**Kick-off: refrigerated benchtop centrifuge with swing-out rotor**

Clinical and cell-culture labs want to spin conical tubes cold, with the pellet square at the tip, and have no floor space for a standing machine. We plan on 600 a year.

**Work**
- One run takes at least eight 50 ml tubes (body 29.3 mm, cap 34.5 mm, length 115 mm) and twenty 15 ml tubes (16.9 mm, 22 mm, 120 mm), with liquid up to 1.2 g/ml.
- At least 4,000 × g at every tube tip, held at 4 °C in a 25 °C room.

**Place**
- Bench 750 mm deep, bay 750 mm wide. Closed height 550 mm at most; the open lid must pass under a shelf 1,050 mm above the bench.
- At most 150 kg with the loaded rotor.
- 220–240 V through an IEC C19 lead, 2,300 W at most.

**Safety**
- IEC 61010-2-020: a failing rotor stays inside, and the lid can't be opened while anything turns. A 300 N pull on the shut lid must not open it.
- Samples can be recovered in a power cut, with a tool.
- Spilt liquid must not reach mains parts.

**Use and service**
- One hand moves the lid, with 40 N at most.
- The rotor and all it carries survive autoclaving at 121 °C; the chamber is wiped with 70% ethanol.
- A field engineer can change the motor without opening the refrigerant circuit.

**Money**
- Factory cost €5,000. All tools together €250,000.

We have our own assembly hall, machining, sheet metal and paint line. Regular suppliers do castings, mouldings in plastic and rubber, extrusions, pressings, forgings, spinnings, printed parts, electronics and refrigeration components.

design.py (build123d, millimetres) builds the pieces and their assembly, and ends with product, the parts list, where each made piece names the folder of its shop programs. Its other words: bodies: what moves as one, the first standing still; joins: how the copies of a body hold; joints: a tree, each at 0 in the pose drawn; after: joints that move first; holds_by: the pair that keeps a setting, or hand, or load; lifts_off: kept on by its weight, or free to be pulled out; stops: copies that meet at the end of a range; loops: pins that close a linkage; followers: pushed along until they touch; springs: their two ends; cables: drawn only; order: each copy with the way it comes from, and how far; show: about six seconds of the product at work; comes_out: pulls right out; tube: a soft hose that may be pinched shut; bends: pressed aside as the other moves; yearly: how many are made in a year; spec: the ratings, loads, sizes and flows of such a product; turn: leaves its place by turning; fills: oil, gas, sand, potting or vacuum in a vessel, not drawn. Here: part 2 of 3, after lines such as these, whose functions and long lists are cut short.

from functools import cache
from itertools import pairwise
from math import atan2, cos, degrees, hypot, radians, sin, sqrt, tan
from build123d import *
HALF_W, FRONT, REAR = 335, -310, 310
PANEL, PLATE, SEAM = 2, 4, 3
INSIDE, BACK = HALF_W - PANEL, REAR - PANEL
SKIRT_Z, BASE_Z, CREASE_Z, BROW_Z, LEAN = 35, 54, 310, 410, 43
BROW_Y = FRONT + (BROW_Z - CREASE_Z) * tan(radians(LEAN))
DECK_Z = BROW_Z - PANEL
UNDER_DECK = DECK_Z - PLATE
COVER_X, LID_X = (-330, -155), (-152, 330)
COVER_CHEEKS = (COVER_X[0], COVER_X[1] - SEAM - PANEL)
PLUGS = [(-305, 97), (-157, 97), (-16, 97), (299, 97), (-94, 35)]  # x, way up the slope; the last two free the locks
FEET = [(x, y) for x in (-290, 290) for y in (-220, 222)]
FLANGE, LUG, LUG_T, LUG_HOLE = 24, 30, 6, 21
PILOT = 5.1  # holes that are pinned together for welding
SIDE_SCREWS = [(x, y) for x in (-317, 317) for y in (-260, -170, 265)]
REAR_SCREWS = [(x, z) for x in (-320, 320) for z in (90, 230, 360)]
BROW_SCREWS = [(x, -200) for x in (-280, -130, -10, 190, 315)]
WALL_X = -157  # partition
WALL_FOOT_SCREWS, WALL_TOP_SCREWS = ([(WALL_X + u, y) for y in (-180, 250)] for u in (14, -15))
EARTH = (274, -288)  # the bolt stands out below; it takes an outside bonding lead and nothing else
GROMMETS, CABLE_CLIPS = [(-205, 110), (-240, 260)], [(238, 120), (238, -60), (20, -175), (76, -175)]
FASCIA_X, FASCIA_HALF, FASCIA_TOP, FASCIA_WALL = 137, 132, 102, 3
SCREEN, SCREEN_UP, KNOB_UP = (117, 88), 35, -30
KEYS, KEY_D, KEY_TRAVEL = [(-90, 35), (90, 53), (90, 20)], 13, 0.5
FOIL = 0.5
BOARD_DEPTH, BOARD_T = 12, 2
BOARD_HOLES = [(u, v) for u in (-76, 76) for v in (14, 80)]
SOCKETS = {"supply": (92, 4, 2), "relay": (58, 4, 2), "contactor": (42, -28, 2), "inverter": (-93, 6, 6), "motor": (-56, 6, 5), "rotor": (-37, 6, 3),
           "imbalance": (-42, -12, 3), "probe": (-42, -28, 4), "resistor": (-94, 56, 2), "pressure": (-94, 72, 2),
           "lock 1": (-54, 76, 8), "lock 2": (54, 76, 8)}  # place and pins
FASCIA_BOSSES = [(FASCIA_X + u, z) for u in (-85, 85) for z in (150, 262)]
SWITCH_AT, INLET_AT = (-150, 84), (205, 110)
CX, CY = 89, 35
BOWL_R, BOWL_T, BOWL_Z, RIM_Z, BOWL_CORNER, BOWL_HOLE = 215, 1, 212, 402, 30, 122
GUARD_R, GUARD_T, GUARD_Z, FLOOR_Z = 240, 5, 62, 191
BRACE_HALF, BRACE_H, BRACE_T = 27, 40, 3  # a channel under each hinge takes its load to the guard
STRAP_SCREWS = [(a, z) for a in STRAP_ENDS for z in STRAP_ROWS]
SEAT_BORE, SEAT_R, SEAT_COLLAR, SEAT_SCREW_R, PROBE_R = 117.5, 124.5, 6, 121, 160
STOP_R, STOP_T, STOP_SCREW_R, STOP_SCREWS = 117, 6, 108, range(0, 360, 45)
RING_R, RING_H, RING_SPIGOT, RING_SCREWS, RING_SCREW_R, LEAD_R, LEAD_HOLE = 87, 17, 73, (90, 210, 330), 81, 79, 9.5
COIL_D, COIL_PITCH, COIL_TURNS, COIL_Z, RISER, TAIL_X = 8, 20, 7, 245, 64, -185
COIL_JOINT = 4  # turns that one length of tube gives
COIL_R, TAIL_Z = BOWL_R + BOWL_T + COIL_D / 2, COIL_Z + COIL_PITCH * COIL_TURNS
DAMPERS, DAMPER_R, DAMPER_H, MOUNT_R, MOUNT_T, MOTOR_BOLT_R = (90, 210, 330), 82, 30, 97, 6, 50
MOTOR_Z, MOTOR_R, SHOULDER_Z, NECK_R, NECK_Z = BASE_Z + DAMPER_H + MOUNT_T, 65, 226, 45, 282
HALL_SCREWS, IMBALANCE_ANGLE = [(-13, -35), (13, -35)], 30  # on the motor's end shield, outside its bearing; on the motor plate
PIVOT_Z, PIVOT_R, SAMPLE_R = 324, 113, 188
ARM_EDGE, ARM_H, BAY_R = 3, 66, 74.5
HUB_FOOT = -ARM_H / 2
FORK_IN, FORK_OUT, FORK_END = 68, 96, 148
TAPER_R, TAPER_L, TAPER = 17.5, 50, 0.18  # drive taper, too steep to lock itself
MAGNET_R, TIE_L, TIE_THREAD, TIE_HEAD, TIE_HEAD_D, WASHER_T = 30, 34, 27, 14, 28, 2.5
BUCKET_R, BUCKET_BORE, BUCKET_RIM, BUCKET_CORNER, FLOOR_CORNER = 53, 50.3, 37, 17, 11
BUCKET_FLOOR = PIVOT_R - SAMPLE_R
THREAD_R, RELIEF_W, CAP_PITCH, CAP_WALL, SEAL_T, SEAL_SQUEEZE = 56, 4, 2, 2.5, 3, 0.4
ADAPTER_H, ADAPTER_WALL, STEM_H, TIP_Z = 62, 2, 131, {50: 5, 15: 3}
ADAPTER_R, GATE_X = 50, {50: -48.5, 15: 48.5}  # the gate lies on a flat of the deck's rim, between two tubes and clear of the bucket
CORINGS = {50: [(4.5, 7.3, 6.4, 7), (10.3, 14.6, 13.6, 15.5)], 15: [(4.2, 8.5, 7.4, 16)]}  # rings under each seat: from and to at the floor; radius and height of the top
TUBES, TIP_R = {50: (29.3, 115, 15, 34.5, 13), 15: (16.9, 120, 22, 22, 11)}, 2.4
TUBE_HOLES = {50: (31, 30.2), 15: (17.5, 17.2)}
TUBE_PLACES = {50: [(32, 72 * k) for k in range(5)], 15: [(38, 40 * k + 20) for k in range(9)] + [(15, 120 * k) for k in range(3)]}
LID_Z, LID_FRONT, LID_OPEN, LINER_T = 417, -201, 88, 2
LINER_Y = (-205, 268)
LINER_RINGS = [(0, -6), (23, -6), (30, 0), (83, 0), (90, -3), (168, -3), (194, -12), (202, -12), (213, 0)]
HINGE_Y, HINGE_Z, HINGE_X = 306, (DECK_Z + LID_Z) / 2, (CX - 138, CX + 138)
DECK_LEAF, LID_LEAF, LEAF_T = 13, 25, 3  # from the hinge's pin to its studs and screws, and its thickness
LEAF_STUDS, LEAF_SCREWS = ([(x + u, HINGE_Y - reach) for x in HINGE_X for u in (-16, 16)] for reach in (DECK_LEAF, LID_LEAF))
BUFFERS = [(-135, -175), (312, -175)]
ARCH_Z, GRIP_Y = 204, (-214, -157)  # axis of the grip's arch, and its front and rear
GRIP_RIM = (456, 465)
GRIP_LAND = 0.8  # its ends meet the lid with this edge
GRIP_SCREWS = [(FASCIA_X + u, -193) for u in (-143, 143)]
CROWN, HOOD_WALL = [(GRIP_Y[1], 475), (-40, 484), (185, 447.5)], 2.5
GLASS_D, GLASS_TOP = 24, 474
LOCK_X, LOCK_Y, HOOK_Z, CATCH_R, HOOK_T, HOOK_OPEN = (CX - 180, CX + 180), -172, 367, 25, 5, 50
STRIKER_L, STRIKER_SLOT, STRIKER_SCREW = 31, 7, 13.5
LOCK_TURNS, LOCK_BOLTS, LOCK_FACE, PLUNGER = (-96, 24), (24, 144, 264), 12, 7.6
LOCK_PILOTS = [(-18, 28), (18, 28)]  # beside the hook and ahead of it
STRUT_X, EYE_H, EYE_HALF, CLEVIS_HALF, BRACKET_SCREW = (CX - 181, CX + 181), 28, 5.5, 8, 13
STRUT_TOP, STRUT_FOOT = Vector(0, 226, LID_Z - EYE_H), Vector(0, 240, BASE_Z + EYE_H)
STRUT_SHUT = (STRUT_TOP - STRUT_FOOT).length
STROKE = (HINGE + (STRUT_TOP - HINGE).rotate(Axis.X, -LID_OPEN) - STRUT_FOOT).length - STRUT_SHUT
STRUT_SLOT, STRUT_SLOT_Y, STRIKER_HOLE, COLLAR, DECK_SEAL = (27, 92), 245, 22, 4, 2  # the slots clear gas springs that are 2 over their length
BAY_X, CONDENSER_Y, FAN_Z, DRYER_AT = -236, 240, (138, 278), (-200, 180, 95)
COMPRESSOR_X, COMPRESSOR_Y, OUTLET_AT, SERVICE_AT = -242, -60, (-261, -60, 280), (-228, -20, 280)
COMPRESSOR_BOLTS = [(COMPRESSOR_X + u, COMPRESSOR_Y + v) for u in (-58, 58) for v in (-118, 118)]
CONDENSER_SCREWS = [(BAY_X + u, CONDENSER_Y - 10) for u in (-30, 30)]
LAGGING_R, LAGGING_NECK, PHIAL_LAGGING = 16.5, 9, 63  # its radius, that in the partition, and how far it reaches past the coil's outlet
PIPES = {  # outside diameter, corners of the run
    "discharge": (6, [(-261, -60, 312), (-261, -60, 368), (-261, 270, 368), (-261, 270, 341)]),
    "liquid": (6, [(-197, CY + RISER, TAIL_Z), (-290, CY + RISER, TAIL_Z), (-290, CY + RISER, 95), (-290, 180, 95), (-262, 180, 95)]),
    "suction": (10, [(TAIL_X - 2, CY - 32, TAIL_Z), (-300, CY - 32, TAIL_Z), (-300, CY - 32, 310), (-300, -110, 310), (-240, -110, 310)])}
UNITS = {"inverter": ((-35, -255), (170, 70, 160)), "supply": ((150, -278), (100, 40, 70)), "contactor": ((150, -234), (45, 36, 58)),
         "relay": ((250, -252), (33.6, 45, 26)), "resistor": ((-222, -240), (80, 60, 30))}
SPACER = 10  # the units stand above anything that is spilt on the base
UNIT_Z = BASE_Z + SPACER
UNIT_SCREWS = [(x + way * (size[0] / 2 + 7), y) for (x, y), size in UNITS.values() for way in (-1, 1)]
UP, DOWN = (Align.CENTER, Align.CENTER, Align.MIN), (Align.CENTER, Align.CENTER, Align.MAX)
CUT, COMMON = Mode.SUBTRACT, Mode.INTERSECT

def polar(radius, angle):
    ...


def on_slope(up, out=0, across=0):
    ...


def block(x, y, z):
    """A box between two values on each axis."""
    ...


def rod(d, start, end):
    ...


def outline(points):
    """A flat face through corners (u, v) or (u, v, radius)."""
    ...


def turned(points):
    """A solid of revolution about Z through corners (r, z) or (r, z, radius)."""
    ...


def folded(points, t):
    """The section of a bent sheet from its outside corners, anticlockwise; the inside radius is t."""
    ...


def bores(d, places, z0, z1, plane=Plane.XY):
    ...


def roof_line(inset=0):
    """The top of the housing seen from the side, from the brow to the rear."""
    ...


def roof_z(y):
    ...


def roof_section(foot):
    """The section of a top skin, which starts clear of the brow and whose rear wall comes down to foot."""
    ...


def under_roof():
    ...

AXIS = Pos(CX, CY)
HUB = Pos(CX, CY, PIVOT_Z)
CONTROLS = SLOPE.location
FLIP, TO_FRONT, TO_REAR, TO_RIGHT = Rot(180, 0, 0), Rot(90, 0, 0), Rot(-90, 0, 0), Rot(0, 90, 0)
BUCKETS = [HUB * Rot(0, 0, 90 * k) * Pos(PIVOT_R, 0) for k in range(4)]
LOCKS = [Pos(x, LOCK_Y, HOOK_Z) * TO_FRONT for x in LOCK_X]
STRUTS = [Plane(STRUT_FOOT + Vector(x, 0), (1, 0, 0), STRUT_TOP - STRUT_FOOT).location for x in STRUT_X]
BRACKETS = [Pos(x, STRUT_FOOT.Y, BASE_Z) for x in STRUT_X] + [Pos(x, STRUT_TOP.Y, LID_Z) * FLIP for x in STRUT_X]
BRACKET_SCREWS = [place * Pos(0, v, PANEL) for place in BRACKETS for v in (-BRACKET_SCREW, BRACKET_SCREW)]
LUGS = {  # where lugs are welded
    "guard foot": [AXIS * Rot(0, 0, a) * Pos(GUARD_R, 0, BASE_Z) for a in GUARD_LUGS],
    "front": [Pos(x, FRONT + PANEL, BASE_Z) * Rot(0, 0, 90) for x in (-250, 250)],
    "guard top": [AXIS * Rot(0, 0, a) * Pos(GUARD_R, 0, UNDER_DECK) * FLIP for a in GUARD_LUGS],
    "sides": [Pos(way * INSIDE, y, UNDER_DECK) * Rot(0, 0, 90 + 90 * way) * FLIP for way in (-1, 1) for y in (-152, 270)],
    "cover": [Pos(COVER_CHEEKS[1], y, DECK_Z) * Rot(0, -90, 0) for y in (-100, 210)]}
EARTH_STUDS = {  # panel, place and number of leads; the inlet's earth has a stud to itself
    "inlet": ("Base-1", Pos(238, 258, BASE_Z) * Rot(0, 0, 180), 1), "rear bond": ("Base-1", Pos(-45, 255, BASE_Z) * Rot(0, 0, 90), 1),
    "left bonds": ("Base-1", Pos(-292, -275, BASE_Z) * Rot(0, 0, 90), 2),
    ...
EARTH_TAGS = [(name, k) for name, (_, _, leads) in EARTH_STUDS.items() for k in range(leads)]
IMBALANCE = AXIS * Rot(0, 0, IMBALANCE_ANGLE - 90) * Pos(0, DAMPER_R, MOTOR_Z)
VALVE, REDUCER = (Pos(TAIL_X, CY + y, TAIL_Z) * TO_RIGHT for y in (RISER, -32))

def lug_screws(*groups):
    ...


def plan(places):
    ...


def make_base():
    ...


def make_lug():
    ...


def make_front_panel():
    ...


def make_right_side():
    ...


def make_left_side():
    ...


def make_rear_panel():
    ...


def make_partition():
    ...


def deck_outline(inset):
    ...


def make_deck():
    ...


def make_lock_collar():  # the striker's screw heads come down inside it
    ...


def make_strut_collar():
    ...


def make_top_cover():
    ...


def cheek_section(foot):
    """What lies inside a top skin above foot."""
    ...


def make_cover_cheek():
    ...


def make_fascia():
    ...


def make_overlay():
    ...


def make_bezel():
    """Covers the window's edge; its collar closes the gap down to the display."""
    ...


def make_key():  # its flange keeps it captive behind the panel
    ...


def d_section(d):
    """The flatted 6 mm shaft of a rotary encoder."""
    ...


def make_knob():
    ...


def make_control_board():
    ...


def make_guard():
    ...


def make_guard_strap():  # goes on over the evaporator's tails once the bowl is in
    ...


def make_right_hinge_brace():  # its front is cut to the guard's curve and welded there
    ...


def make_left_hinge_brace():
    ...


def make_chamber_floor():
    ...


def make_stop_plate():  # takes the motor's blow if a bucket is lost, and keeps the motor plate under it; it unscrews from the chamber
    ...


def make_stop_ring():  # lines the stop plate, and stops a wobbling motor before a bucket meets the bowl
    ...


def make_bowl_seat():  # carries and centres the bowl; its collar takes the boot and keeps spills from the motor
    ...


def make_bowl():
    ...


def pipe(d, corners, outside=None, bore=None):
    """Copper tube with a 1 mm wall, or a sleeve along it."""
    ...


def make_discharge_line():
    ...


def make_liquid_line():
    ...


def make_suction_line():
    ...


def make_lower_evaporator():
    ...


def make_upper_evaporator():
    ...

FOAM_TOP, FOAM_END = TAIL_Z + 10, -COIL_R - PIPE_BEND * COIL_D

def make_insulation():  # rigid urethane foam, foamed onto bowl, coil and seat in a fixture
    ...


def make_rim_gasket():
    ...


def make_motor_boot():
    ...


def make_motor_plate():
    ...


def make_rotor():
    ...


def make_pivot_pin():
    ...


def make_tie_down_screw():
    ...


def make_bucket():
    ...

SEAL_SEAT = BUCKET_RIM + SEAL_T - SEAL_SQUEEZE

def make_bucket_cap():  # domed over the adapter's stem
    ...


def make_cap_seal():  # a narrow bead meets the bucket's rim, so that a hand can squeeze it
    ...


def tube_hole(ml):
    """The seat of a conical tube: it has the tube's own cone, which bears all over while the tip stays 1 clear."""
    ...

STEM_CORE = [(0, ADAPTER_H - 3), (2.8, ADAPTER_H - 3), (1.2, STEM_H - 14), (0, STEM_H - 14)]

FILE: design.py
def adapter(ml):
    """A deck that centres in the bucket, with sleeves that stand on its floor with their cored feet, and a stem to lift it by."""
    sleeve = TUBE_HOLES[ml][0] / 2 + ADAPTER_WALL
    with BuildPart() as part:
        add(turned([(0, ADAPTER_H - 3), (ADAPTER_R, ADAPTER_H - 3), (ADAPTER_R, ADAPTER_H), (4.7, ADAPTER_H, 0.5), (2.1, STEM_H, 1), (0, STEM_H)]))
        add([turned(STEM_CORE), block((GATE_X[ml], 2 * GATE_X[ml]), (-ADAPTER_R, ADAPTER_R), (0, STEM_H))], mode=CUT)
        with Locations([Rot(0, 0, a) * Pos(r, 0) for r, a in TUBE_PLACES[ml]]):
            Cone(sleeve - 0.4, sleeve + 0.2, ADAPTER_H - 1, align=UP)
            add(turned([*tube_hole(ml), (0, ADAPTER_H)]), mode=CUT)
            for inner, outer, top, high in CORINGS[ml]:
                add(turned([(inner, 0), (outer, 0), (top + 0.8, high), (top - 0.2, high)]), mode=CUT)
        add(turned([(0, 0), (BUCKET_BORE - 0.05, 0, FLOOR_CORNER), (BUCKET_BORE - 0.05, STEM_H + 1), (0, STEM_H + 1)]), mode=COMMON)
    return part.part


def make_adapter_50():
    return adapter(50)


def make_adapter_15():
    return adapter(15)


# Lid and locks

def make_lid_skin():
    nose = roof_line()[0]
    with BuildPart() as part:
        with BuildSketch(Plane.YZ.offset(LID_X[0])):
            add(roof_section(LID_Z))
        extrude(amount=LID_X[1] - LID_X[0])
        add(bores(GLASS_D + 1, [(CX, CY)], LID_Z, 500), mode=CUT)
        for x, y in GRIP_SCREWS:  # the grip's bosses pass through
            at = Vector(x, y, roof_z(y) - 1)
            way = (at - Vector(x, nose.arc_center.X, nose.arc_center.Y)).normalized()
            add(rod(14, at - way * 5, at + way * 5), mode=CUT)
    return part.part


def make_lid_cheek():
    with BuildPart() as part:
        with BuildSketch(Plane.YZ):
            add(cheek_section(LID_Z + PLATE))
        extrude(amount=PANEL)
    return part.part


STRIKER_SCREWS = [(x + way * STRIKER_SCREW, LOCK_Y) for x in LOCK_X for way in (-1, 1)]


def make_lid_plate():
    with BuildPart() as part:
        add(block(LID_X, (LID_FRONT, BACK), (0, PLATE)))
        for d, places in ((GLASS_D + 1, [(CX, CY)]), (4.5, GRIP_SCREWS), (4, STRIKER_SCREWS + LEAF_SCREWS + plan(BRACKET_SCREWS[4:]))):
            add(bores(d, places, 0, PLATE), mode=CUT)
    return part.part


def liner_openings():
    """Room for the sight glass, strikers, strut brackets and grip screws, about the chamber's axis."""
    with BuildSketch() as sketch:
        Circle(GLASS_D / 2 + 0.2)
        with Locations((-CX, -CY)):
            with Locations([(x, LOCK_Y) for x in LOCK_X]):
                Circle(18.6)
            with Locations([(x, STRUT_TOP.Y) for x in STRUT_X]):
                RectangleRounded(27, 46, 4)
            with Locations(GRIP_SCREWS):
                Circle(7)
    return sketch.sketch


def make_lid_liner():
    with BuildPart() as part:
        with BuildSketch(Plane.XZ):
            with BuildLine(mode=Mode.PRIVATE) as line:
                FilletPolyline(*LINER_RINGS, (400, 0), radius=5)
            add(min((Face(line.wire().offset_2d(LINER_T, side=side)) for side in (Side.LEFT, Side.RIGHT)), key=lambda face: face.center().Y))
        revolve(axis=Axis.Z)
        add(block([x - CX for x in LID_X], [y - CY for y in LINER_Y], (-20, 1)), mode=COMMON)
        extrude(liner_openings(), -20, mode=CUT)
    return part.part


def arched(section):
    """A section (y, z at the crown) swung across the lid about the arch's axis."""
    axis = Axis((FASCIA_X, 0, ARCH_Z), (0, 1, 0))
    return Solid.revolve((Plane.YZ.offset(FASCIA_X) * section).rotate(axis, -45), 90, axis)


def grip_section(wall=0, drop=0):
    front, rear = GRIP_Y[0] + wall, GRIP_Y[1] - wall
    return outline([(front, GRIP_RIM[0] - drop), (rear, GRIP_RIM[1] - drop), (rear - 0.4, 478 - wall, 5 - wall), (front + 0.8, 476 - wall, 15 - wall)])


def grip_tips():
    """Seen from above, the ends of the grip that stand less than its land above the lid."""
    edge = []
    for y in range(GRIP_Y[0] + 2, GRIP_Y[1], 2):
        top = max(v.Y for v in (grip_section() & Edge.make_line((y, 0), (y, 600))).vertices())
        edge.append((sqrt((top - ARCH_Z) ** 2 - (roof_z(y) + GRIP_LAND - ARCH_Z) ** 2), y))
    with BuildSketch(Plane((FASCIA_X, 0, 400))) as sketch:
        with BuildLine():
            rim = Spline(*edge)
            Polyline(rim @ 1, rim @ 1 + rim % 1 * 10, (HALF_W, 0), (HALF_W, FRONT), rim @ 0 - rim % 0 * 10, rim @ 0)
        make_face()
        mirror(about=Plane.YZ)
    return sketch.sketch


def make_grip():
    with BuildPart() as part:  # open below, where the fingers hook in
        add(arched(grip_section() - grip_section(3, 2)))
        add(under_roof(), mode=CUT)
        extrude(grip_tips(), 100, mode=CUT)
        with BuildPart(mode=Mode.PRIVATE) as bosses:
            with Locations([(x, y, LID_Z + PLATE) for x, y in GRIP_SCREWS]):
                Cone(4.5, 4.8, 25, align=UP)
            add(arched(grip_section(1.5, 20)), mode=COMMON)
        add(bosses.part)
        add(bores(5, GRIP_SCREWS, LID_Z + PLATE, LID_Z + PLATE + 10), mode=CUT)
    return part.part


def hood_section(wall=0):
    with BuildSketch() as section:
        with BuildLine():
            crown = ThreePointArc(*[(y, z - wall) for y, z in CROWN])
            Polyline(crown @ 1, (CROWN[2][0], 400), (CROWN[0][0], 400), crown @ 0)
        make_face()
    return section.face()


def hood_footprint():
    """The hood is trimmed where it stands 1 above the lid."""
    crown, side = Edge.make_three_point_arc(*CROWN), []
    for f in (0, 0.15, 0.3, 0.45, 0.6, 0.75, 0.85, 0.92, 0.96):
        y, z, _ = crown @ f
        side.append((sqrt((z - ARCH_Z) ** 2 - (roof_z(y) + 1 - ARCH_Z) ** 2), y))
    with BuildPart() as part:
        with BuildSketch(Plane((FASCIA_X, 0, 400))):
            with BuildLine():
                rim = Spline(*side, *[(-x, y) for x, y in side[::-1]])
                Polyline(rim @ 1, (0, FRONT), rim @ 0)
            make_face()
        extrude(amount=100)
    return part.part


def make_hood():
    with BuildSketch() as rooms:
        add(hood_section(HOOD_WALL))
        add(outline([(-130.4, 390), (-130.2, 390), (-129.2, 490), (-131.4, 490)]), mode=CUT)  # the wall behind the finger room
        fillet(rooms.vertices().sort_by(Axis.Y)[-2:], HOOD_WALL / 2)
    with BuildPart() as part:
        add(arched(hood_section()))
        add([arched(room) for room in rooms.faces()], mode=CUT)
        add(under_roof(), mode=CUT)
        add(hood_footprint(), mode=COMMON)
        with Locations((CX, CY, 460)):
            Cone(GLASS_D / 2 + 0.2, GLASS_D / 2 + 0.8, 30, align=UP, mode=CUT)
    return part.part


GLASS_Z = LID_Z + LINER_RINGS[0][1] - LINER_T
GLASS = [(GLASS_D / 2 - 0.5, GLASS_TOP - GLASS_Z), (GLASS_D / 2, GLASS_TOP - GLASS_Z - 0.5), (GLASS_D / 2, 0), (15, 0), (15, -3)]


def make_sight_glass():
    return turned([(0, GLASS[0][1]), *GLASS, (0, GLASS[-1][1])])


CATCH_DROP = LID_Z - HOOK_Z - CATCH_R
STRIKER = [(8, -STRIKER_L), (9, 1 - STRIKER_L), (9, -4), (18, -4), (18, 0)]
STRIKER_SLOT_TOP = -12


def make_striker():
    with BuildPart() as part:
        add(turned([(0, -STRIKER_L), *STRIKER, (0, 0)]))
        add(block((-10, 10), (-STRIKER_SLOT / 2, STRIKER_SLOT / 2), (-STRIKER_L, STRIKER_SLOT_TOP)), mode=CUT)
        add(rod(6, (0, -10, -CATCH_DROP), (0, 10, -CATCH_DROP)), mode=CUT)
        add(bores(4.5, [(-STRIKER_SCREW, 0), (STRIKER_SCREW, 0)], -4, 0), mode=CUT)
    return part.part


def make_hook():
    seat = CATCH_R + 3
    with BuildPart() as part:  # the nose draws the pin down 3; the seat is concentric, so the lid can't turn the hook
        with BuildSketch():
            with BuildLine():
                Polyline(polar(seat, 82), polar(seat + 3, 62), polar(seat + 5, 62), polar(seat + 8, 72))
                RadiusArc(polar(seat + 8, 72), polar(seat + 8, 135), -seat - 8)
                Polyline(polar(seat + 8, 135), (-10, -5), (-3, 0), (-3, sqrt(seat**2 - 9)))
                RadiusArc((-3, sqrt(seat**2 - 9)), polar(seat, 82), seat)
            make_face()
            fillet(vertices().sort_by_distance((-3, seat, 0))[0], 2.5)
            Circle(12)
            add(flatted(0.3), mode=CUT)
        extrude(amount=HOOK_T / 2, both=True)
    return part.part


def flatted(play=0):
    """The lock motor's shaft end: 10 across with two flats."""
    with BuildSketch() as sketch:
        Circle(5 + play / 2)
        Rectangle(7 + play, 12, mode=COMMON)
    return sketch.face()


SWITCH_SCREWS, SWITCH_TOP = [(-4.75, 9), (4.75, 9)], LID_Z - STRIKER_L - HOOK_Z


def make_lock_bracket():
    top = UNDER_DECK - HOOK_Z
    with BuildPart() as part:
        with BuildSketch(Plane.YZ):
            add(folded([(-30, LOCK_FACE), (top, LOCK_FACE), (top, LOCK_FACE + FLANGE)], PLATE))
        extrude(amount=28, both=True)
        for d, places in ((11, [(0, 0)]), (4.5, [polar(20, a) for a in LOCK_BOLTS]), (2, SWITCH_SCREWS)):
            add(bores(d, places, LOCK_FACE, LOCK_FACE + PLATE), mode=CUT)
        add(bores(PILOT, LOCK_PILOTS, -top, PLATE - top, Plane.XZ), mode=CUT)
    return part.part


def make_strut_bracket():
    half = CLEVIS_HALF
    with BuildPart() as part:
        with BuildSketch(Plane.XZ):
            add(folded([(-half, EYE_H + 7), (-half, 0), (half, 0), (half, EYE_H + 7)], PANEL))
        extrude(amount=20, both=True)
        fillet(part.edges().filter_by(Axis.X).group_by(Axis.Z)[-1], 6)
        add([rod(6.3, (-half, 0, EYE_H), (half, 0, EYE_H)), *bores(4.5, [(0, -BRACKET_SCREW), (0, BRACKET_SCREW)], 0, PANEL)], mode=CUT)
    return part.part


# Bought parts

def button(d, length):
    return turned([(0, -length), (d / 2, -length), (d / 2, 0), (0.95 * d, 0), (0.95 * d, 0.15 * d), (0.4 * d, 0.55 * d), (0, 0.55 * d)])


def screw(d, length, head, high):
    return turned([(0, -length), (d / 2, -length), (d / 2, 0), (head / 2, 0), (head / 2, high), (0, high)])


def ring(bore, outside, high):
    return turned([(bore / 2, 0), (outside / 2, 0), (outside / 2, high), (bore / 2, high)])


def make_nut(d, flats, high):
    with BuildPart() as part:
        with BuildSketch():
            RegularPolygon(flats / 2, 6, major_radius=False)
            Circle(d / 2, mode=CUT)
        extrude(amount=high)
    return part.part


def make_lock_nut(d, flats, high):
    return make_nut(d, flats, high) + ring(d, 0.9 * flats, high + 0.3 * d)


def make_flange_nut():
    return make_nut(5, 8, 5) + ring(5, 11.8, 1)


def make_deck_seal():  # sides and rear panel squeeze it by a third; the brow's lap is bedded in non-setting sealant
    return Pos(0, 0, UNDER_DECK) * extrude(deck_outline(-1) - deck_outline(DECK_SEAL), PLATE) & block((-HALF_W, HALF_W), (BROW_Y + 5, REAR), (0, DECK_Z))


def make_probe():  # pulls out of its grommets into the chamber
    return turned([(0, -30), (4.1, -30, 2), (4.1, 2), (6, 2), (6, 7, 2), (0, 7)])


def make_display():
    with BuildPart() as part:  # it stands on its pin header and four pads
        add([block((-63.5, 63.5), (-49, 49), (2.5, 9.8)), block((56.7, 59.3), (-1.5, 16.3), (0, 2.5))])
        with GridLocations(100, 66, 2, 2):
            Box(10, 10, 2.5, align=UP)
    return part.part


def make_clinch_nut():
    return turned([(2, -0.9), (2.7, -0.9), (2.7, 0), (3.95, 0), (3.95, 2), (2, 2)])


def make_weld_stud():
    return turned([(0, 0), (3.25, 0), (3.25, 0.8), (2.5, 0.8), (2.5, 12), (0, 12)])


def make_cable_clip():
    return block((-13, 13), (-8, 8), (0, 6)) - block((-7, 7), (-8, 8), (0, 4.5))


def make_foot():
    top = BASE_Z - PLATE
    return turned([(0, 0), (23, 0, 4), (25, top), (4, top), (4, top + 14), (0, top + 14)])


def make_damper():
    return turned([(0, -23), (4, -23), (4, 0), (20, 0), (20, DAMPER_H), (4, DAMPER_H), (4, DAMPER_H + 23), (0, DAMPER_H + 23)])


def make_plug():
    return turned([(0, 1.5), (6.5, 1.5, 1), (6.5, 0), (5, 0), (5, -PANEL), (5.4, -PANEL), (4.6, -5), (3.8, -5), (3.8, 0), (0, 0)])


def make_grommet(r, t):
    return turned([(r - 3, -2), (r + 2, -2), (r + 2, 0), (r, 0), (r, t), (1.1 * r, t), (r - 1, t + 2), (r - 3, t + 2)])


def make_motor():
    with BuildPart() as part:
        add(turned([(0, MOTOR_Z), (MOTOR_R, MOTOR_Z), (MOTOR_R, SHOULDER_Z, 4), (NECK_R, SHOULDER_Z), (NECK_R, NECK_Z, 2), (TAPER_R + 0.05, NECK_Z), (TAPER_R + 0.05, 120), (0, 120)]))
        add(bores(6, [polar(MOTOR_BOLT_R, 45 + 90 * k) for k in range(4)], MOTOR_Z, MOTOR_Z + 14) + bores(3, HALL_SCREWS, NECK_Z - 8, NECK_Z), mode=CUT)
        add(block((-2.2, 2.2), (-NECK_R, 2.5 - NECK_R), (SHOULDER_Z, NECK_Z)), mode=CUT)  # the rotor sensor's lead is potted in this groove, under the boot
    return part.part


def make_rotor_sensor():
    return (block((-7, 7), (-41, 5 - MAGNET_R), (0, 6)) + block((-17, 17), (-39, -31), (0, 2))).cut(*bores(3.4, HALL_SCREWS, 0, 2))


SHAFT_TOP = PIVOT_Z + HUB_FOOT + TAPER_L


def make_motor_shaft():
    return turned([(0, 120), (TAPER_R, 120), (TAPER_R, SHAFT_TOP - TAPER_L), (TAPER_R - TAPER * TAPER_L, SHAFT_TOP), (5, SHAFT_TOP), (5, SHAFT_TOP - 24), (0, SHAFT_TOP - 24)])


def make_tube(ml):
    d, length, cone, cap, high = TUBES[ml]
    return turned([(0, 0), (TIP_R, 0), (d / 2, cone), (d / 2, length - high), (cap / 2, length - high), (cap / 2, length, 1.5), (0, length)])


def make_compressor():
    inlet = Vector(PIPES["suction"][1][-1])
    with BuildPart() as part:
        with BuildSketch(Plane((COMPRESSOR_X, COMPRESSOR_Y, BASE_Z + 16))):
            SlotOverall(215, 146, rotation=90)
        extrude(amount=200)
        fillet(part.edges().group_by(Axis.Z)[-1], 50)
        with Locations((COMPRESSOR_X, COMPRESSOR_Y, BASE_Z)):
            Box(136, 256, 3, align=UP)
            with GridLocations(80, 120, 2, 2):  # rubber mounts
                Cylinder(14, 16, align=UP)
        add(bores(6.6, COMPRESSOR_BOLTS, BASE_Z, BASE_Z + 3), mode=CUT)
        add([rod(14, inlet - (10, 0, 0), inlet + (22, 0, 0)), rod(12, inlet + (12, 0, 0), inlet + (12, 0, -50))])
        add(rod(10.1, inlet, inlet - (10, 0, 0)), mode=CUT)
        with Locations(OUTLET_AT, SERVICE_AT):  # discharge and process stubs
            add(rod(10, (0, 0, -20), (0, 0, 10)))
            Cylinder(3.05, 10, align=UP, mode=CUT)
    return part.part


def make_service_valve():
    return turned([(0, 0), (3, 0), (3, 45), (6, 45), (6, 68, 1), (0, 68)])


def make_pressure_switch():
    with BuildPart() as part:
        add([turned([(0, 0), (3, 0), (3, 10), (5, 10), (5, 42), (0, 42)]), rod(6, (0, 0, 22), (0, 50, 22)), rod(18, (0, 50, 22), (0, 80, 22))])
        add([rod(4, (0, 0, 0), (0, 0, 32)), rod(6.1, (0, 0, 32), (0, 0, 42))], mode=CUT)
    return part.part


FAN_SCREWS = [(BAY_X + u, z + v) for z in FAN_Z for u in (-62, 62) for v in (-62, 62)]


def make_condenser():
    inlet, outlet, y = Vector(PIPES["discharge"][1][-1]), Vector(DRYER_AT), CONDENSER_Y
    with BuildPart() as part:
        add([block((BAY_X - 72, BAY_X + 72), (y, y + 58), (BASE_Z, 350)), block((BAY_X - 40, BAY_X + 40), (y - 20, y), (BASE_Z, BASE_Z + 3))])
        with Locations((BAY_X, y, 203)), GridLocations(8, 0, 14, 1):  # air passes between the fins
            Box(6.5, 120, 266, mode=CUT)
        for to, top in ((y, BASE_Z + 12), (outlet.Y + 8, outlet.Z + 8)):  # the outlet comes forward under the fans
            add(block((outlet.X, outlet.X + 16), (outlet.Y - 8, to), (BASE_Z, top)))
        add([rod(6.1, inlet, inlet + (0, 0, 10)), rod(6.1, outlet, outlet + (8, 0, 0))], mode=CUT)
        add(bores(4.5, CONDENSER_SCREWS, BASE_Z, BASE_Z + 3) + bores(4, FAN_SCREWS, -y, -y - 12, Plane.XZ), mode=CUT)
    return part.part


def make_fan():
    with BuildPart() as part:
        with BuildSketch():
            RectangleRounded(140, 140, 8)
            Circle(67, mode=CUT)
            Circle(26)
            with PolarLocations(46, 5):
                Rectangle(46, 5)
            with GridLocations(124, 124, 2, 2):
                Circle(2.25, mode=CUT)
        extrude(amount=38)
    return part.part


def make_suction_sleeve():
    d, (start, *corners, end) = PIPES["suction"]
    return pipe(d, [(TAIL_X - PHIAL_LAGGING, *start[1:]), *corners, Vector(end) - (12, 0, 0)], 22, 10.1)


def make_dryer():
    return turned([(2, 8), (3, 8), (3, 0), (10, -8), (10, -54), (4.5, -62), (4.5, -70), (3.05, -70), (3.05, -62), (2, -62)])


def make_expansion_valve():
    return turned([(4.05, 10), (6, 10), (6, 0), (11, 0), (11, -12), (5, -12), (5, -20), (3.05, -20), (3.05, -12), (1, -12), (1, 0), (4.05, 0)])


def make_reducer():
    return turned([(4.05, 10), (5, 10), (5, 0), (6, -2), (6, -12), (5.05, -12), (5.05, -2), (3, -2), (3, 0), (4.05, 0)])


def make_valve_phial():  # lies beside the suction line
    return rod(10, (0, 10, -16), (0, 10, -56))


def round_phial(d, z0, z1):
    """A prism round the suction line and the phial."""
    return extrude(Pos(0, 5, z0) * SlotCenterToCenter(10, d, rotation=90), z1 - z0)


def make_phial_strap():
    return round_phial(11, -42, -30) - round_phial(9.9, -42, -30)


def lagging(length, end, *rooms):
    """Foam tape round a tail of the coil and what is brazed to it, from the guard's strap through the partition."""
    start, wall = CX + end - TAIL_X, WALL_X - PANEL - TAIL_X
    return turned([(0, start), (LAGGING_NECK, start), (LAGGING_NECK, wall), (LAGGING_R, wall), (LAGGING_R, -length), (0, -length)]).cut(rod(COIL_D, (0, 0, 0), (0, 0, start)), *rooms)


def make_valve_lagging():
    return lagging(28, FOAM_END, *(rod(d, (0, 0, a), (0, 0, b)) for d, a, b in ((12, 10, 0), (22, 0, -12), (10, -12, -20), (6, -20, -28))), rod(2, (0, 0, -6), (0, -20, -6)))


def make_phial_lagging():
    rooms = [rod(12, (0, 0, 10), (0, 0, -12)), rod(10.1, (0, 0, 0), (0, 0, -PHIAL_LAGGING)), round_phial(11, -56, -16), rod(2, (0, 10, -20), (0, 30, -20))]
    return (lagging(PHIAL_LAGGING, -GUARD_R - GUARD_T) + rod(22, (0, 10, -10), (0, 10, -PHIAL_LAGGING))).cut(*rooms)


def make_unit(name):
    length, width, high = UNITS[name][1]
    with BuildPart() as part:
        Box(length, width, high, align=UP)
        Box(length + 28, width, 3, align=UP)
        with GridLocations(length + 14, 0, 2, 1):
            Hole(2.25)
    return part.part


def make_imbalance_sensor():
    return block((-14, 14), (-7, 7), (0, 10)) - rod(5.5, (0, 0, 0), (0, 0, 10))


def make_inlet():  # IEC 60320 C20
    with BuildPart() as part:
        Box(33.5, 53.5, 42, align=DOWN)
        Box(66, 60, 2, align=UP)
        add([block((-15, 15), (-22, 0), (-18, 2)), *bores(4.5, [(-27, 0), (27, 0)], 0, 2)], mode=CUT)
        with Locations((-6.5, -7, -18), (6.5, -7, -18), (0, -15, -18)):
            Box(5, 2, 16, align=UP)
    return part.part


def make_mains_switch():
    with BuildPart() as part:
        Box(30, 22, 20, align=DOWN)
        Box(34, 26, 2.5, align=UP)
        with BuildSketch(Plane.XZ):  # snap wings
            add(outline([(-15.6, -PANEL), (-15, -9), (15, -9), (15.6, -PANEL)]))
        extrude(amount=5, both=True)
        add([block((-13, 13), (-9, 9), (-6, 3)), rod(3.1, (0, -10, 0), (0, 10, 0))], mode=CUT)
    return part.part


def make_rocker():
    with BuildPart() as part:
        with BuildSketch(Plane.XZ):
            add(outline([(-11, -2), (11, -6), (11, 3), (0, 4.5), (-11, 8)]))
        extrude(amount=8.8, both=True)
        add(rod(3, (0, -9.9, 0), (0, 9.9, 0)))
    return part.part


def make_key_switch():
    return block((-6, 6), (-6, 6), (0, 6)) - rod(7.1, (0, 0, 2 - KEY_TRAVEL), (0, 0, 6)) - rod(9.1, (0, 0, 2 - KEY_TRAVEL), (0, 0, 3))


def make_key_plunger():
    return turned([(0, 2), (4.5, 2), (4.5, 3), (3.52, 3), (3.52, 8), (3.44, 14), (0, 14)])


def make_encoder():
    return block((-6, 6), (-6, 6), (0, 6.5)) + rod(7.5, (0, 0, 0), (0, 0, 13)) - rod(6.05, (0, 0, 2 - KEY_TRAVEL), (0, 0, 13))


def make_encoder_shaft():
    return rod(6, (0, 0, 2), (0, 0, 17)) + extrude(Pos(0, 0, 17) * d_section(6), 13)


def make_lock_motor():
    with BuildPart() as part:
        with BuildSketch():
            Circle(25)
            SlotCenterPoint((16.25, 0), (32.5, 0), 26)
        extrude(amount=28)
        add([rod(10.05, (0, 0, 0), (0, 0, 20)), *bores(4, [polar(20, 120 * k) for k in range(3)], 0, 10)], mode=CUT)
        with BuildSketch(Plane((32.5, 0, 28))):  # socket for the release key
            RegularPolygon(2, 6, major_radius=False)
        extrude(amount=-8, mode=CUT)
    return part.part


def make_lock_shaft():
    with BuildPart() as part:
        add(rod(10, (0, 0, HOOK_T / 2), (0, 0, LOCK_FACE + PLATE + 20)))
        with BuildSketch(Plane.XY.offset(HOOK_T / 2)):
            add(flatted())
        extrude(amount=0.5 - HOOK_T)
        add(rod(4, (0, 0, -HOOK_T), (0, 0, 10)), mode=CUT)
    return part.part


def make_lid_switch():
    top = SWITCH_TOP - 2
    return block((-10, 10), (6.5, top), (LOCK_FACE - 6.4, LOCK_FACE)).cut(
        *bores(2.2, SWITCH_SCREWS, 0, LOCK_FACE), rod(2.6, (0, 12, PLUNGER), (0, top, PLUNGER)), rod(3.6, (0, 12, PLUNGER), (0, top - 1.5, PLUNGER)))


def make_lid_plunger():
    return rod(2.5, (0, 13, PLUNGER), (0, SWITCH_TOP, PLUNGER)) + rod(3.5, (0, 13, PLUNGER), (0, 14, PLUNGER))


def make_hinge_leaf(on_lid):
    way, reach = (1, LID_LEAF) if on_lid else (-1, DECK_LEAF)
    r, fixings = LID_Z - HINGE_Z, [(-16, -reach), (16, -reach)]
    with BuildPart() as part:
        add([block((-25, 25), (-reach - 7, 0), (way * r, way * (r - LEAF_T))), rod(2 * r - 0.4, (-25, 0, 0), (25, 0, 0))])
        for x in [(-25, -12), (12, 25)] if on_lid else [(-12.1, 12.1)]:
            add(block(x, (-r - 1, r), (-r, r)), mode=CUT)
        if on_lid:
            add([rod(4.1, (-25, 0, 0), (25, 0, 0)), *bores(4.5, fixings, -r, r)], mode=CUT)
        else:
            add([rod(4, (-25, 0, 0), (25, 0, 0)), *bores(5, fixings, -r, -18)])
    return part.part


def make_strut_rod():
    piston = STRUT_SHUT - 200 + 10 + STROKE
    with BuildPart() as part:
        add([turned([(0, 0), (4, 0), (4, piston), (7.9, piston), (7.9, piston + 10), (0, piston + 10)]), rod(14, (-EYE_HALF, 0, 0), (EYE_HALF, 0, 0))])
        add(rod(6.1, (-10, 0, 0), (10, 0, 0)), mode=CUT)
    return part.part


def make_strut_tube():
    with BuildPart() as part:
        add(turned([(0, 0), (5, 0), (5, -22), (9.5, -22), (9.5, -200), (4.05, -200), (4.05, -190), (8, -190), (8, -30), (0, -30)]))
        add(rod(14, (-EYE_HALF, 0, 0), (EYE_HALF, 0, 0)))
        add(rod(6.1, (-10, 0, 0), (10, 0, 0)), mode=CUT)
    return part.part


def make_clevis_pin():
    return turned([(r, z - CLEVIS_HALF) for r, z in ((0, -2), (5, -2), (5, 0), (3, 0), (3, 16.6), (2.5, 16.6), (2.5, 17.35), (3, 17.35), (3, 20), (0, 20))])


def tube_places(ml, buckets):
    return [place * Pos(*polar(r, a), BUCKET_FLOOR + TIP_Z[ml]) for place in buckets for r, a in TUBE_PLACES[ml]]


if __name__ == "__main__":
    lug, clinch, m4, short_m4, m6 = make_lug(), make_clinch_nut(), button(4, 10), button(4, 8), button(6, 12)
    nut_5, nut_8 = make_nut(5, 8, 4.7), make_lock_nut(8, 13, 6.8)
    bucket, cap, seal, pin, key, bracket = make_bucket(), make_bucket_cap(), make_cap_seal(), make_pivot_pin(), make_key(), make_strut_bracket()
    adapter_50, adapter_15, tube_50, tube_15 = make_adapter_50(), make_adapter_15(), make_tube(50), make_tube(15)
    on_board = [CONTROLS * Pos(u, v, -BOARD_DEPTH) for u, v in [*KEYS, (0, KNOB_UP)]]
    dampers = [AXIS * Pos(*polar(DAMPER_R, a), BASE_Z) for a in DAMPERS]
    inlet = Pos(INLET_AT[0], REAR, INLET_AT[1]) * TO_REAR
    assembly = Compound(children=[
        make_base(),  # Base-1
        *[Pos(x, y) * make_foot() for x, y in FEET],  # Foot
        *[Pos(x, y, BASE_Z) * nut_8 for x, y in FEET],  # Foot nut
        *[place * lug for places in LUGS.values() for place in places],  # Lug
        *[place * m6 for place in lug_screws(*LUGS)],  # Lug screw
        make_front_panel(),  # Front panel-1
        *[Pos(x, y, BROW_Z) * short_m4 for x, y in BROW_SCREWS],  # Brow screw
        *[CONTROLS * Pos(x - FASCIA_X, v) * make_plug() for x, v in PLUGS],  # Plug
        make_left_side(),  # Left side-1
        make_right_side(),  # Right side-1
        *[Pos(x, y, BASE_Z + PANEL) * short_m4 for x, y in WALL_FOOT_SCREWS],  # Flange screw
        make_rear_panel(),  # Rear panel-1
        *[Pos(x, BACK - PANEL, z) * TO_FRONT * clinch for x, z in REAR_SCREWS],  # Clinch nut
        *[inlet * Pos(u, 0, -PANEL) * FLIP * clinch for u in (-27, 27)],  # Clinch nut
        *[Pos(x, y, UNDER_DECK - PANEL) * FLIP * clinch for x, y in WALL_TOP_SCREWS],  # Clinch nut
        *[Pos(x, y, BASE_Z + PANEL) * clinch for x, y in SIDE_SCREWS],  # Clinch nut
        *[Pos(x, REAR, z) * TO_REAR * m4 for x, z in REAR_SCREWS],  # Panel screw
        *[inlet * Pos(u, 0, 2) * m4 for u in (-27, 27)],  # Panel screw
        *[Pos(x, y, DECK_Z) * m4 for x, y in WALL_TOP_SCREWS],  # Panel screw
        *[Pos(x, y, BASE_Z - PLATE) * FLIP * m4 for x, y in SIDE_SCREWS],  # Panel screw
        make_partition(),  # Partition-1
        *[Pos(WALL_X - PANEL, y, z) * TO_RIGHT * make_grommet(10, PANEL) for y, z in GROMMETS],  # Grommet
        make_deck(),  # Deck-1
        make_deck_seal(),  # Deck seal-1
        *[Pos(x, LOCK_Y, DECK_Z) * make_lock_collar() for x in LOCK_X],  # Lock collar
        *[Pos(x, STRUT_SLOT_Y, DECK_Z) * make_strut_collar() for x in STRUT_X],  # Strut collar
        *[Pos(x, y, DECK_Z) * FLIP * Cone(6.7, 8, 7, align=DOWN) for x, y in BUFFERS],  # Lid buffer
        make_top_cover(),  # Top cover-1
        *[Pos(x, 0) * make_cover_cheek() for x in COVER_CHEEKS],  # Cover cheek

        make_fascia(),  # Fascia-1
        *[Pos(x, FRONT + PANEL, z) * TO_REAR * screw(3.5, 13, 6.6, 2.9) for x, z in FASCIA_BOSSES],  # Fascia screw
        CONTROLS * Pos(0, 0, FASCIA_WALL) * make_overlay(),  # Overlay-1
        CONTROLS * Pos(0, 0, FASCIA_WALL + FOIL) * make_bezel(),  # Bezel-1
        *[CONTROLS * Pos(u, v) * FLIP * ring(3, 4.2, BOARD_DEPTH) for u, v in BOARD_HOLES],  # Standoff
        CONTROLS * Pos(0, 0, -BOARD_DEPTH) * Rot(0, 180, 0) * make_control_board(),  # Control board-1
        *[CONTROLS * Pos(u, v, -BOARD_DEPTH - BOARD_T) * FLIP * screw(3, 8, 5.6, 2.4) for u, v in BOARD_HOLES],  # Board screw
        CONTROLS * Pos(0, SCREEN_UP, -BOARD_DEPTH) * make_display(),  # Display-1
        *[place * make_key_switch() for place in on_board[:3]],  # Key switch
        *[place * make_key_plunger() for place in on_board[:3]],  # Key plunger
        on_board[0] * Pos(0, 0, 8) * key,  # Start key-1
        on_board[1] * Pos(0, 0, 8) * key,  # Lid key-1
        on_board[2] * Pos(0, 0, 8) * key,  # Stop key-1
        on_board[3] * make_encoder(),  # Encoder-1
        on_board[3] * make_encoder_shaft(),  # Encoder shaft-1
        on_board[3] * Pos(0, 0, 18.5) * make_knob(),  # Knob-1
        Pos(HALF_W, *SWITCH_AT) * TO_RIGHT * make_mains_switch(),  # Mains switch-1
        Pos(HALF_W, *SWITCH_AT) * TO_RIGHT * make_rocker(),  # Rocker-1
        inlet * make_inlet(),  # Mains inlet-1
        Pos(*UNITS["inverter"][0], UNIT_Z) * make_unit("inverter"),  # Inverter-1
        Pos(*UNITS["supply"][0], UNIT_Z) * make_unit("supply"),  # Power supply-1
        Pos(*UNITS["contactor"][0], UNIT_Z) * make_unit("contactor"),  # Contactor-1
        Pos(*UNITS["relay"][0], UNIT_Z) * make_unit("relay"),  # Relay-1
        Pos(*UNITS["resistor"][0], UNIT_Z) * make_unit("resistor"),  # Brake resistor-1
        *[Pos(x, y, BASE_Z) * ring(4.3, 12, SPACER) for x, y in UNIT_SCREWS],  # Spacer
        *[Pos(x, y, UNIT_Z + 3) * button(4, 20) for x, y in UNIT_SCREWS],  # Unit screw

        *[Pos(x, y, BASE_Z + 3) * short_m4 for x, y in CONDENSER_SCREWS],  # Condenser screw
        *[EARTH_STUDS[name][1] * Pos(0, 0, 0.8 + k) * ring(5.3, 10, 1) for name, k in EARTH_TAGS],  # Earth tag
        Pos(*EARTH, BASE_Z) * (make_nut(5, 8, 3.5) + rod(5, (0, 0, 3.5), (0, 0, -30))),  # Earth bolt-1
        *[place * make_weld_stud() for _, place, _ in EARTH_STUDS.values()],  # Earth stud
        *[place * Pos(0, 0, 0.8 + leads) * make_flange_nut() for _, place, leads in EARTH_STUDS.values()],  # Earth nut
        Pos(*EARTH, BASE_Z - PLATE) * FLIP * make_flange_nut(),  # Earth nut-11
        *[Pos(x, y, BASE_Z) * make_cable_clip() for x, y in CABLE_CLIPS],  # Cable clip

        AXIS * make_guard(),  # Guard-1
        AXIS * make_guard_strap(),  # Guard strap-1
        *[AXIS * Rot(0, 0, a) * Pos(GUARD_R + GUARD_T, 0, z) * TO_RIGHT * button(6, 10) for a, z in STRAP_SCREWS],  # Strap screw
        AXIS * make_left_hinge_brace(),  # Left hinge brace-1
        AXIS * make_right_hinge_brace(),  # Right hinge brace-1
        Pos(CX, CY, FLOOR_Z) * make_chamber_floor(),  # Chamber floor-1
        Pos(CX, CY - PROBE_R, FLOOR_Z - PLATE) * make_grommet(7, PLATE),  # Probe grommet-1
        Pos(CX, CY - PROBE_R, BOWL_Z) * FLIP * make_grommet(7, BOWL_T),  # Bowl grommet-1
        Pos(CX, CY, FLOOR_Z) * make_stop_plate(),  # Stop plate-1
        *[AXIS * Pos(*polar(STOP_SCREW_R, a), FLOOR_Z + STOP_T) * m6 for a in STOP_SCREWS],  # Stop plate screw
        Pos(CX, CY, FLOOR_Z) * make_stop_ring(),  # Stop ring-1
        *[AXIS * Pos(*polar(RING_SCREW_R, a), FLOOR_Z) * FLIP * button(5, 16) for a in RING_SCREWS],  # Ring screw
        Pos(CX, CY, BOWL_Z) * make_bowl_seat(),  # Bowl seat-1
        *[AXIS * Pos(*polar(SEAT_SCREW_R, a), FLOOR_Z - PLATE) * FLIP * screw(2.9, 13, 5.5, 2.4) for a in RING_SCREWS],  # Seat screw
        Pos(CX, CY, BOWL_Z) * make_bowl(),  # Bowl-1
        AXIS * make_lower_evaporator(),  # Lower evaporator-1
        AXIS * make_upper_evaporator(),  # Upper evaporator-1
        AXIS * Pos(-COIL_R, 5, COIL_Z + COIL_PITCH * COIL_JOINT) * TO_FRONT * ring(5, 5.8, 10),  # Coil sleeve-1
        Pos(CX, CY - PROBE_R, BOWL_Z) * make_probe(),  # Temperature probe-1
        AXIS * make_insulation(),  # Insulation-1
        Pos(CX, CY, DECK_Z) * make_rim_gasket(),  # Rim gasket-1
        Pos(CX, CY, BOWL_Z) * make_motor_boot(),  # Motor boot-1
        Pos(CX, CY, BOWL_Z + 21) * ring(2 * NECK_R + 4, 2 * NECK_R + 5.4, 7),  # Boot clamp-1
        *[place * make_damper() for place in dampers],  # Damper
        *[place * Pos(0, 0, -PLATE) * FLIP * make_nut(8, 14, 6.5) for place in dampers],  # Weld nut
        *[place * Pos(0, 0, DAMPER_H + MOUNT_T) * nut_8 for place in dampers],  # Damper nut
        Pos(CX, CY, MOTOR_Z - MOUNT_T) * make_motor_plate(),  # Motor plate-1
        *[AXIS * Pos(*polar(MOTOR_BOLT_R, 45 + 90 * k), MOTOR_Z - MOUNT_T) * FLIP * screw(6, 16, 10, 6) for k in range(4)],  # Motor screw
        AXIS * make_motor(),  # Motor-1
        AXIS * make_motor_shaft(),  # Motor shaft-1
        Pos(CX, CY, NECK_Z) * make_rotor_sensor(),  # Rotor sensor-1
        *[AXIS * Pos(x, y, NECK_Z + 2) * button(3, 8) for x, y in HALL_SCREWS],  # Hall screw
        IMBALANCE * make_imbalance_sensor(),  # Imbalance sensor-1
        IMBALANCE * Pos(0, 0, 10) * button(5, 16),  # Sensor screw-1

        HUB * make_rotor(),  # Rotor-1
        *[place * Pos(0, way * FORK_IN) * Rot(90 * way, 0, 0) * pin for place in BUCKETS for way in (-1, 1)],  # Pivot pin
        *[HUB * Pos(way * MAGNET_R, 0, HUB_FOOT) * Cylinder(3, 3, align=UP) for way in (-1, 1)],  # Magnet
        HUB * Pos(0, 0, ARM_H / 2) * ring(10.5, 23, WASHER_T),  # Spring washer-1
        HUB * Pos(0, 0, ARM_H / 2 + WASHER_T) * make_tie_down_screw(),  # Tie-down screw-1
        *[place * bucket for place in BUCKETS],  # Bucket
        *[place * cap for place in BUCKETS],  # Bucket cap
        *[place * Pos(0, 0, SEAL_SEAT - SEAL_T) * seal for place in BUCKETS],  # Cap seal
        *[place * Pos(0, 0, BUCKET_FLOOR) * adapter_50 for place in BUCKETS[::2]],  # Adapter 50
        *[place * Pos(0, 0, BUCKET_FLOOR) * adapter_15 for place in BUCKETS[1::2]],  # Adapter 15
        *[place * tube_50 for place in tube_places(50, BUCKETS[::2])],  # Tube 50
        *[place * tube_15 for place in tube_places(15, BUCKETS[1::2])],  # Tube 15

        make_compressor(),  # Compressor-1
        *[Pos(x, y, BASE_Z + 3) * button(6, 16) for x, y in COMPRESSOR_BOLTS],  # Compressor bolt
        *[Pos(x, y, BASE_Z - PLATE) * FLIP * make_lock_nut(6, 10, 5.2) for x, y in COMPRESSOR_BOLTS],  # Compressor nut
        make_condenser(),  # Condenser-1
        *[Pos(BAY_X, CONDENSER_Y, z) * TO_FRONT * make_fan() for z in FAN_Z],  # Fan
        *[Pos(x, CONDENSER_Y - 38, z) * TO_FRONT * screw(4, 45, 7, 4) for x, z in FAN_SCREWS],  # Fan screw
        Pos(DRYER_AT) * TO_RIGHT * make_dryer(),  # Filter dryer-1
        VALVE * make_expansion_valve(),  # Expansion valve-1
        VALVE * make_valve_lagging(),  # Valve lagging-1
        REDUCER * make_reducer(),  # Reducer-1
        REDUCER * make_valve_phial(),  # Valve phial-1
        REDUCER * make_phial_strap(),  # Phial strap-1
        REDUCER * make_phial_lagging(),  # Phial lagging-1
        Pos(OUTLET_AT) * make_pressure_switch(),  # Pressure switch-1
        Pos(SERVICE_AT) * make_service_valve(),  # Service valve-1
        make_discharge_line(),  # Discharge line-1
        make_liquid_line(),  # Liquid line-1
        make_suction_line(),  # Suction line-1
        make_suction_sleeve(),  # Suction sleeve-1

        make_lid_skin(),  # Lid skin-1
        *[Pos(x, 0) * make_lid_cheek() for x in (LID_X[0], LID_X[1] - PANEL)],  # Lid cheek
        Pos(0, 0, LID_Z) * make_lid_plate(),  # Lid plate-1
        Pos(CX, CY, LID_Z) * make_lid_liner(),  # Lid liner-1
        Pos(CX, CY, GLASS_Z) * make_sight_glass(),  # Sight glass-1
        make_hood(),  # Hood-1
        make_grip(),  # Grip-1
        *[Pos(x, y, LID_Z + PLATE) * FLIP * ring(4, 5, -8) for x, y in GRIP_SCREWS],  # Grip insert
        *[Pos(x, y, LID_Z) * FLIP * button(4, 12) for x, y in GRIP_SCREWS],  # Grip screw
        *[Pos(x, HINGE_Y, HINGE_Z) * make_hinge_leaf(False) for x in HINGE_X],  # Deck hinge leaf
        *[Pos(x, HINGE_Y, HINGE_Z) * make_hinge_leaf(True) for x in HINGE_X],  # Lid hinge leaf
        *[Pos(x, y, UNDER_DECK - BRACE_T) * FLIP * nut_5 for x, y in LEAF_STUDS],  # Hinge nut
        *[Pos(x, y, LID_Z - LEAF_T) * FLIP * short_m4 for x, y in LEAF_SCREWS],  # Hinge screw
        *[place * bracket for place in BRACKETS],  # Strut bracket
        *[place * short_m4 for place in BRACKET_SCREWS],  # Bracket screw
        *[place * Pos(0, 0, EYE_H) * TO_RIGHT * make_clevis_pin() for place in BRACKETS],  # Clevis pin
        *[place * Pos(CLEVIS_HALF + 0.62, 0, EYE_H) * TO_RIGHT * ring(5, 11, 0.7) for place in BRACKETS],  # Clip
        *[place * make_strut_rod() for place in STRUTS],  # Gas spring rod
        *[place * Pos(0, 0, STRUT_SHUT) * make_strut_tube() for place in STRUTS],  # Gas spring tube
        *[Pos(x, LOCK_Y, LID_Z) * make_striker() for x in LOCK_X],  # Striker
        *[place * Pos(0, CATCH_R, -8) * Cylinder(3, 16, align=UP) for place in LOCKS],  # Striker pin
        *[Pos(x, y, LID_Z - 4) * FLIP * screw(4, 10, 7, 4) for x, y in STRIKER_SCREWS],  # Striker screw
        *[place * make_lock_bracket() for place in LOCKS],  # Lock bracket
        *[place * Pos(0, 0, LOCK_FACE + PLATE) * Rot(0, 0, a) * make_lock_motor() for place, a in zip(LOCKS, LOCK_TURNS)],  # Lock motor
        *[place * make_lock_shaft() for place in LOCKS],  # Lock shaft
        *[place * Pos(*polar(20, a), LOCK_FACE) * FLIP * m4 for place in LOCKS for a in LOCK_BOLTS],  # Lock screw
        *[place * make_hook() for place in LOCKS],  # Hook
        *[place * Pos(0, 0, -HOOK_T / 2 - 1) * ring(4.3, 12, 1) for place in LOCKS],  # Hook washer
        *[place * Pos(0, 0, -HOOK_T / 2 - 1) * FLIP * m4 for place in LOCKS],  # Hook screw
        *[place * make_lid_switch() for place in LOCKS],  # Lid switch
        *[place * make_lid_plunger() for place in LOCKS],  # Lid switch plunger
        *[place * Pos(u, v, LOCK_FACE - 6.4) * FLIP * screw(2, 10, 4, 1.6) for place in LOCKS for u, v in SWITCH_SCREWS],  # Switch screw
    ])


def names(piece, last, first=1):
    return [f"{piece}-{k}" for k in range(first, last + 1)]


def made(material, finish, *pieces, **more):
    return {name: {"folder": name.lower().replace(" ", "_").replace("-", "_"), "material": material, "finish": finish, **more} for name in pieces}


def bought(what, *pieces, **more):
    return {name: {"bought": what, **more} for name in pieces}


def thread(male, d, pitch, start, end):
    return {"male": male, "d": d, "pitch": pitch, "from": start, "to": end}


def put(copies, way=None, travel=40, **more):
    return {"put": [copies] if isinstance(copies, str) else copies, **({"from": way, "travel": travel} if way else {}), **more}


def group(name, *steps):
    return {"group": name, "steps": steps}


def earthed(host):
    """The steps that put studs, tags and nuts on a panel."""
    return [put(copy, tuple(place.z_axis.direction), 20) for number, (name, (panel, place, _)) in enumerate(EARTH_STUDS.items(), 1) if panel == host
            for copy in (f"Earth stud-{number}", *(f"Earth tag-{k}" for k, (on, _) in enumerate(EARTH_TAGS, 1) if on == name), f"Earth nut-{number}")]


def stud(name, tag=0):
    """Where an earth lead leaves its tag on a stud."""
    return [(EARTH_STUDS[name][1] * Pos(u, 0, w + tag)).position for u, w in ((5, 1.3), (18, 12))]


def core(d, colour, *points):
    """A wire through these points of the housing; under the guard it runs level."""
    ends = [Vector(p) for p in (points[0], *points, points[-1])]
    return {"d": d, "finish": f"{colour} plastic",
            "through": [["frame", p, Vector(b.X - a.X, b.Y - a.Y, (b.Z - a.Z) * (p.Z > GUARD_Z)).normalized()] for a, p, b in zip(ends, ends[1:], ends[2:])]}


def cable(colours, side, *points):
    """Mains cores of 1.5 mm2, each to this side of the last."""
    return [core(3, colour, *(Vector(p) + Vector(side) * 3 * k for p in points)) for k, colour in enumerate(colours)]


def ribbon(socket, *points, pins=None, side=(1, 0, 0)):
    """Thin cores side by side, one from each pin of a socket on the control board."""
    across, up, count = SOCKETS[socket]
    pins = pins or range(1, count + 1)
    return [core(1.2, "grey", *(on_slope(up, -BOARD_DEPTH - BOARD_T - behind, across + count + 1 - 2 * pin) for behind in (0, 18)),
                 *(Vector(p) + Vector(side) * 0.65 * (len(pins) - 1 - 2 * k) for p in points)) for k, pin in enumerate(pins)]
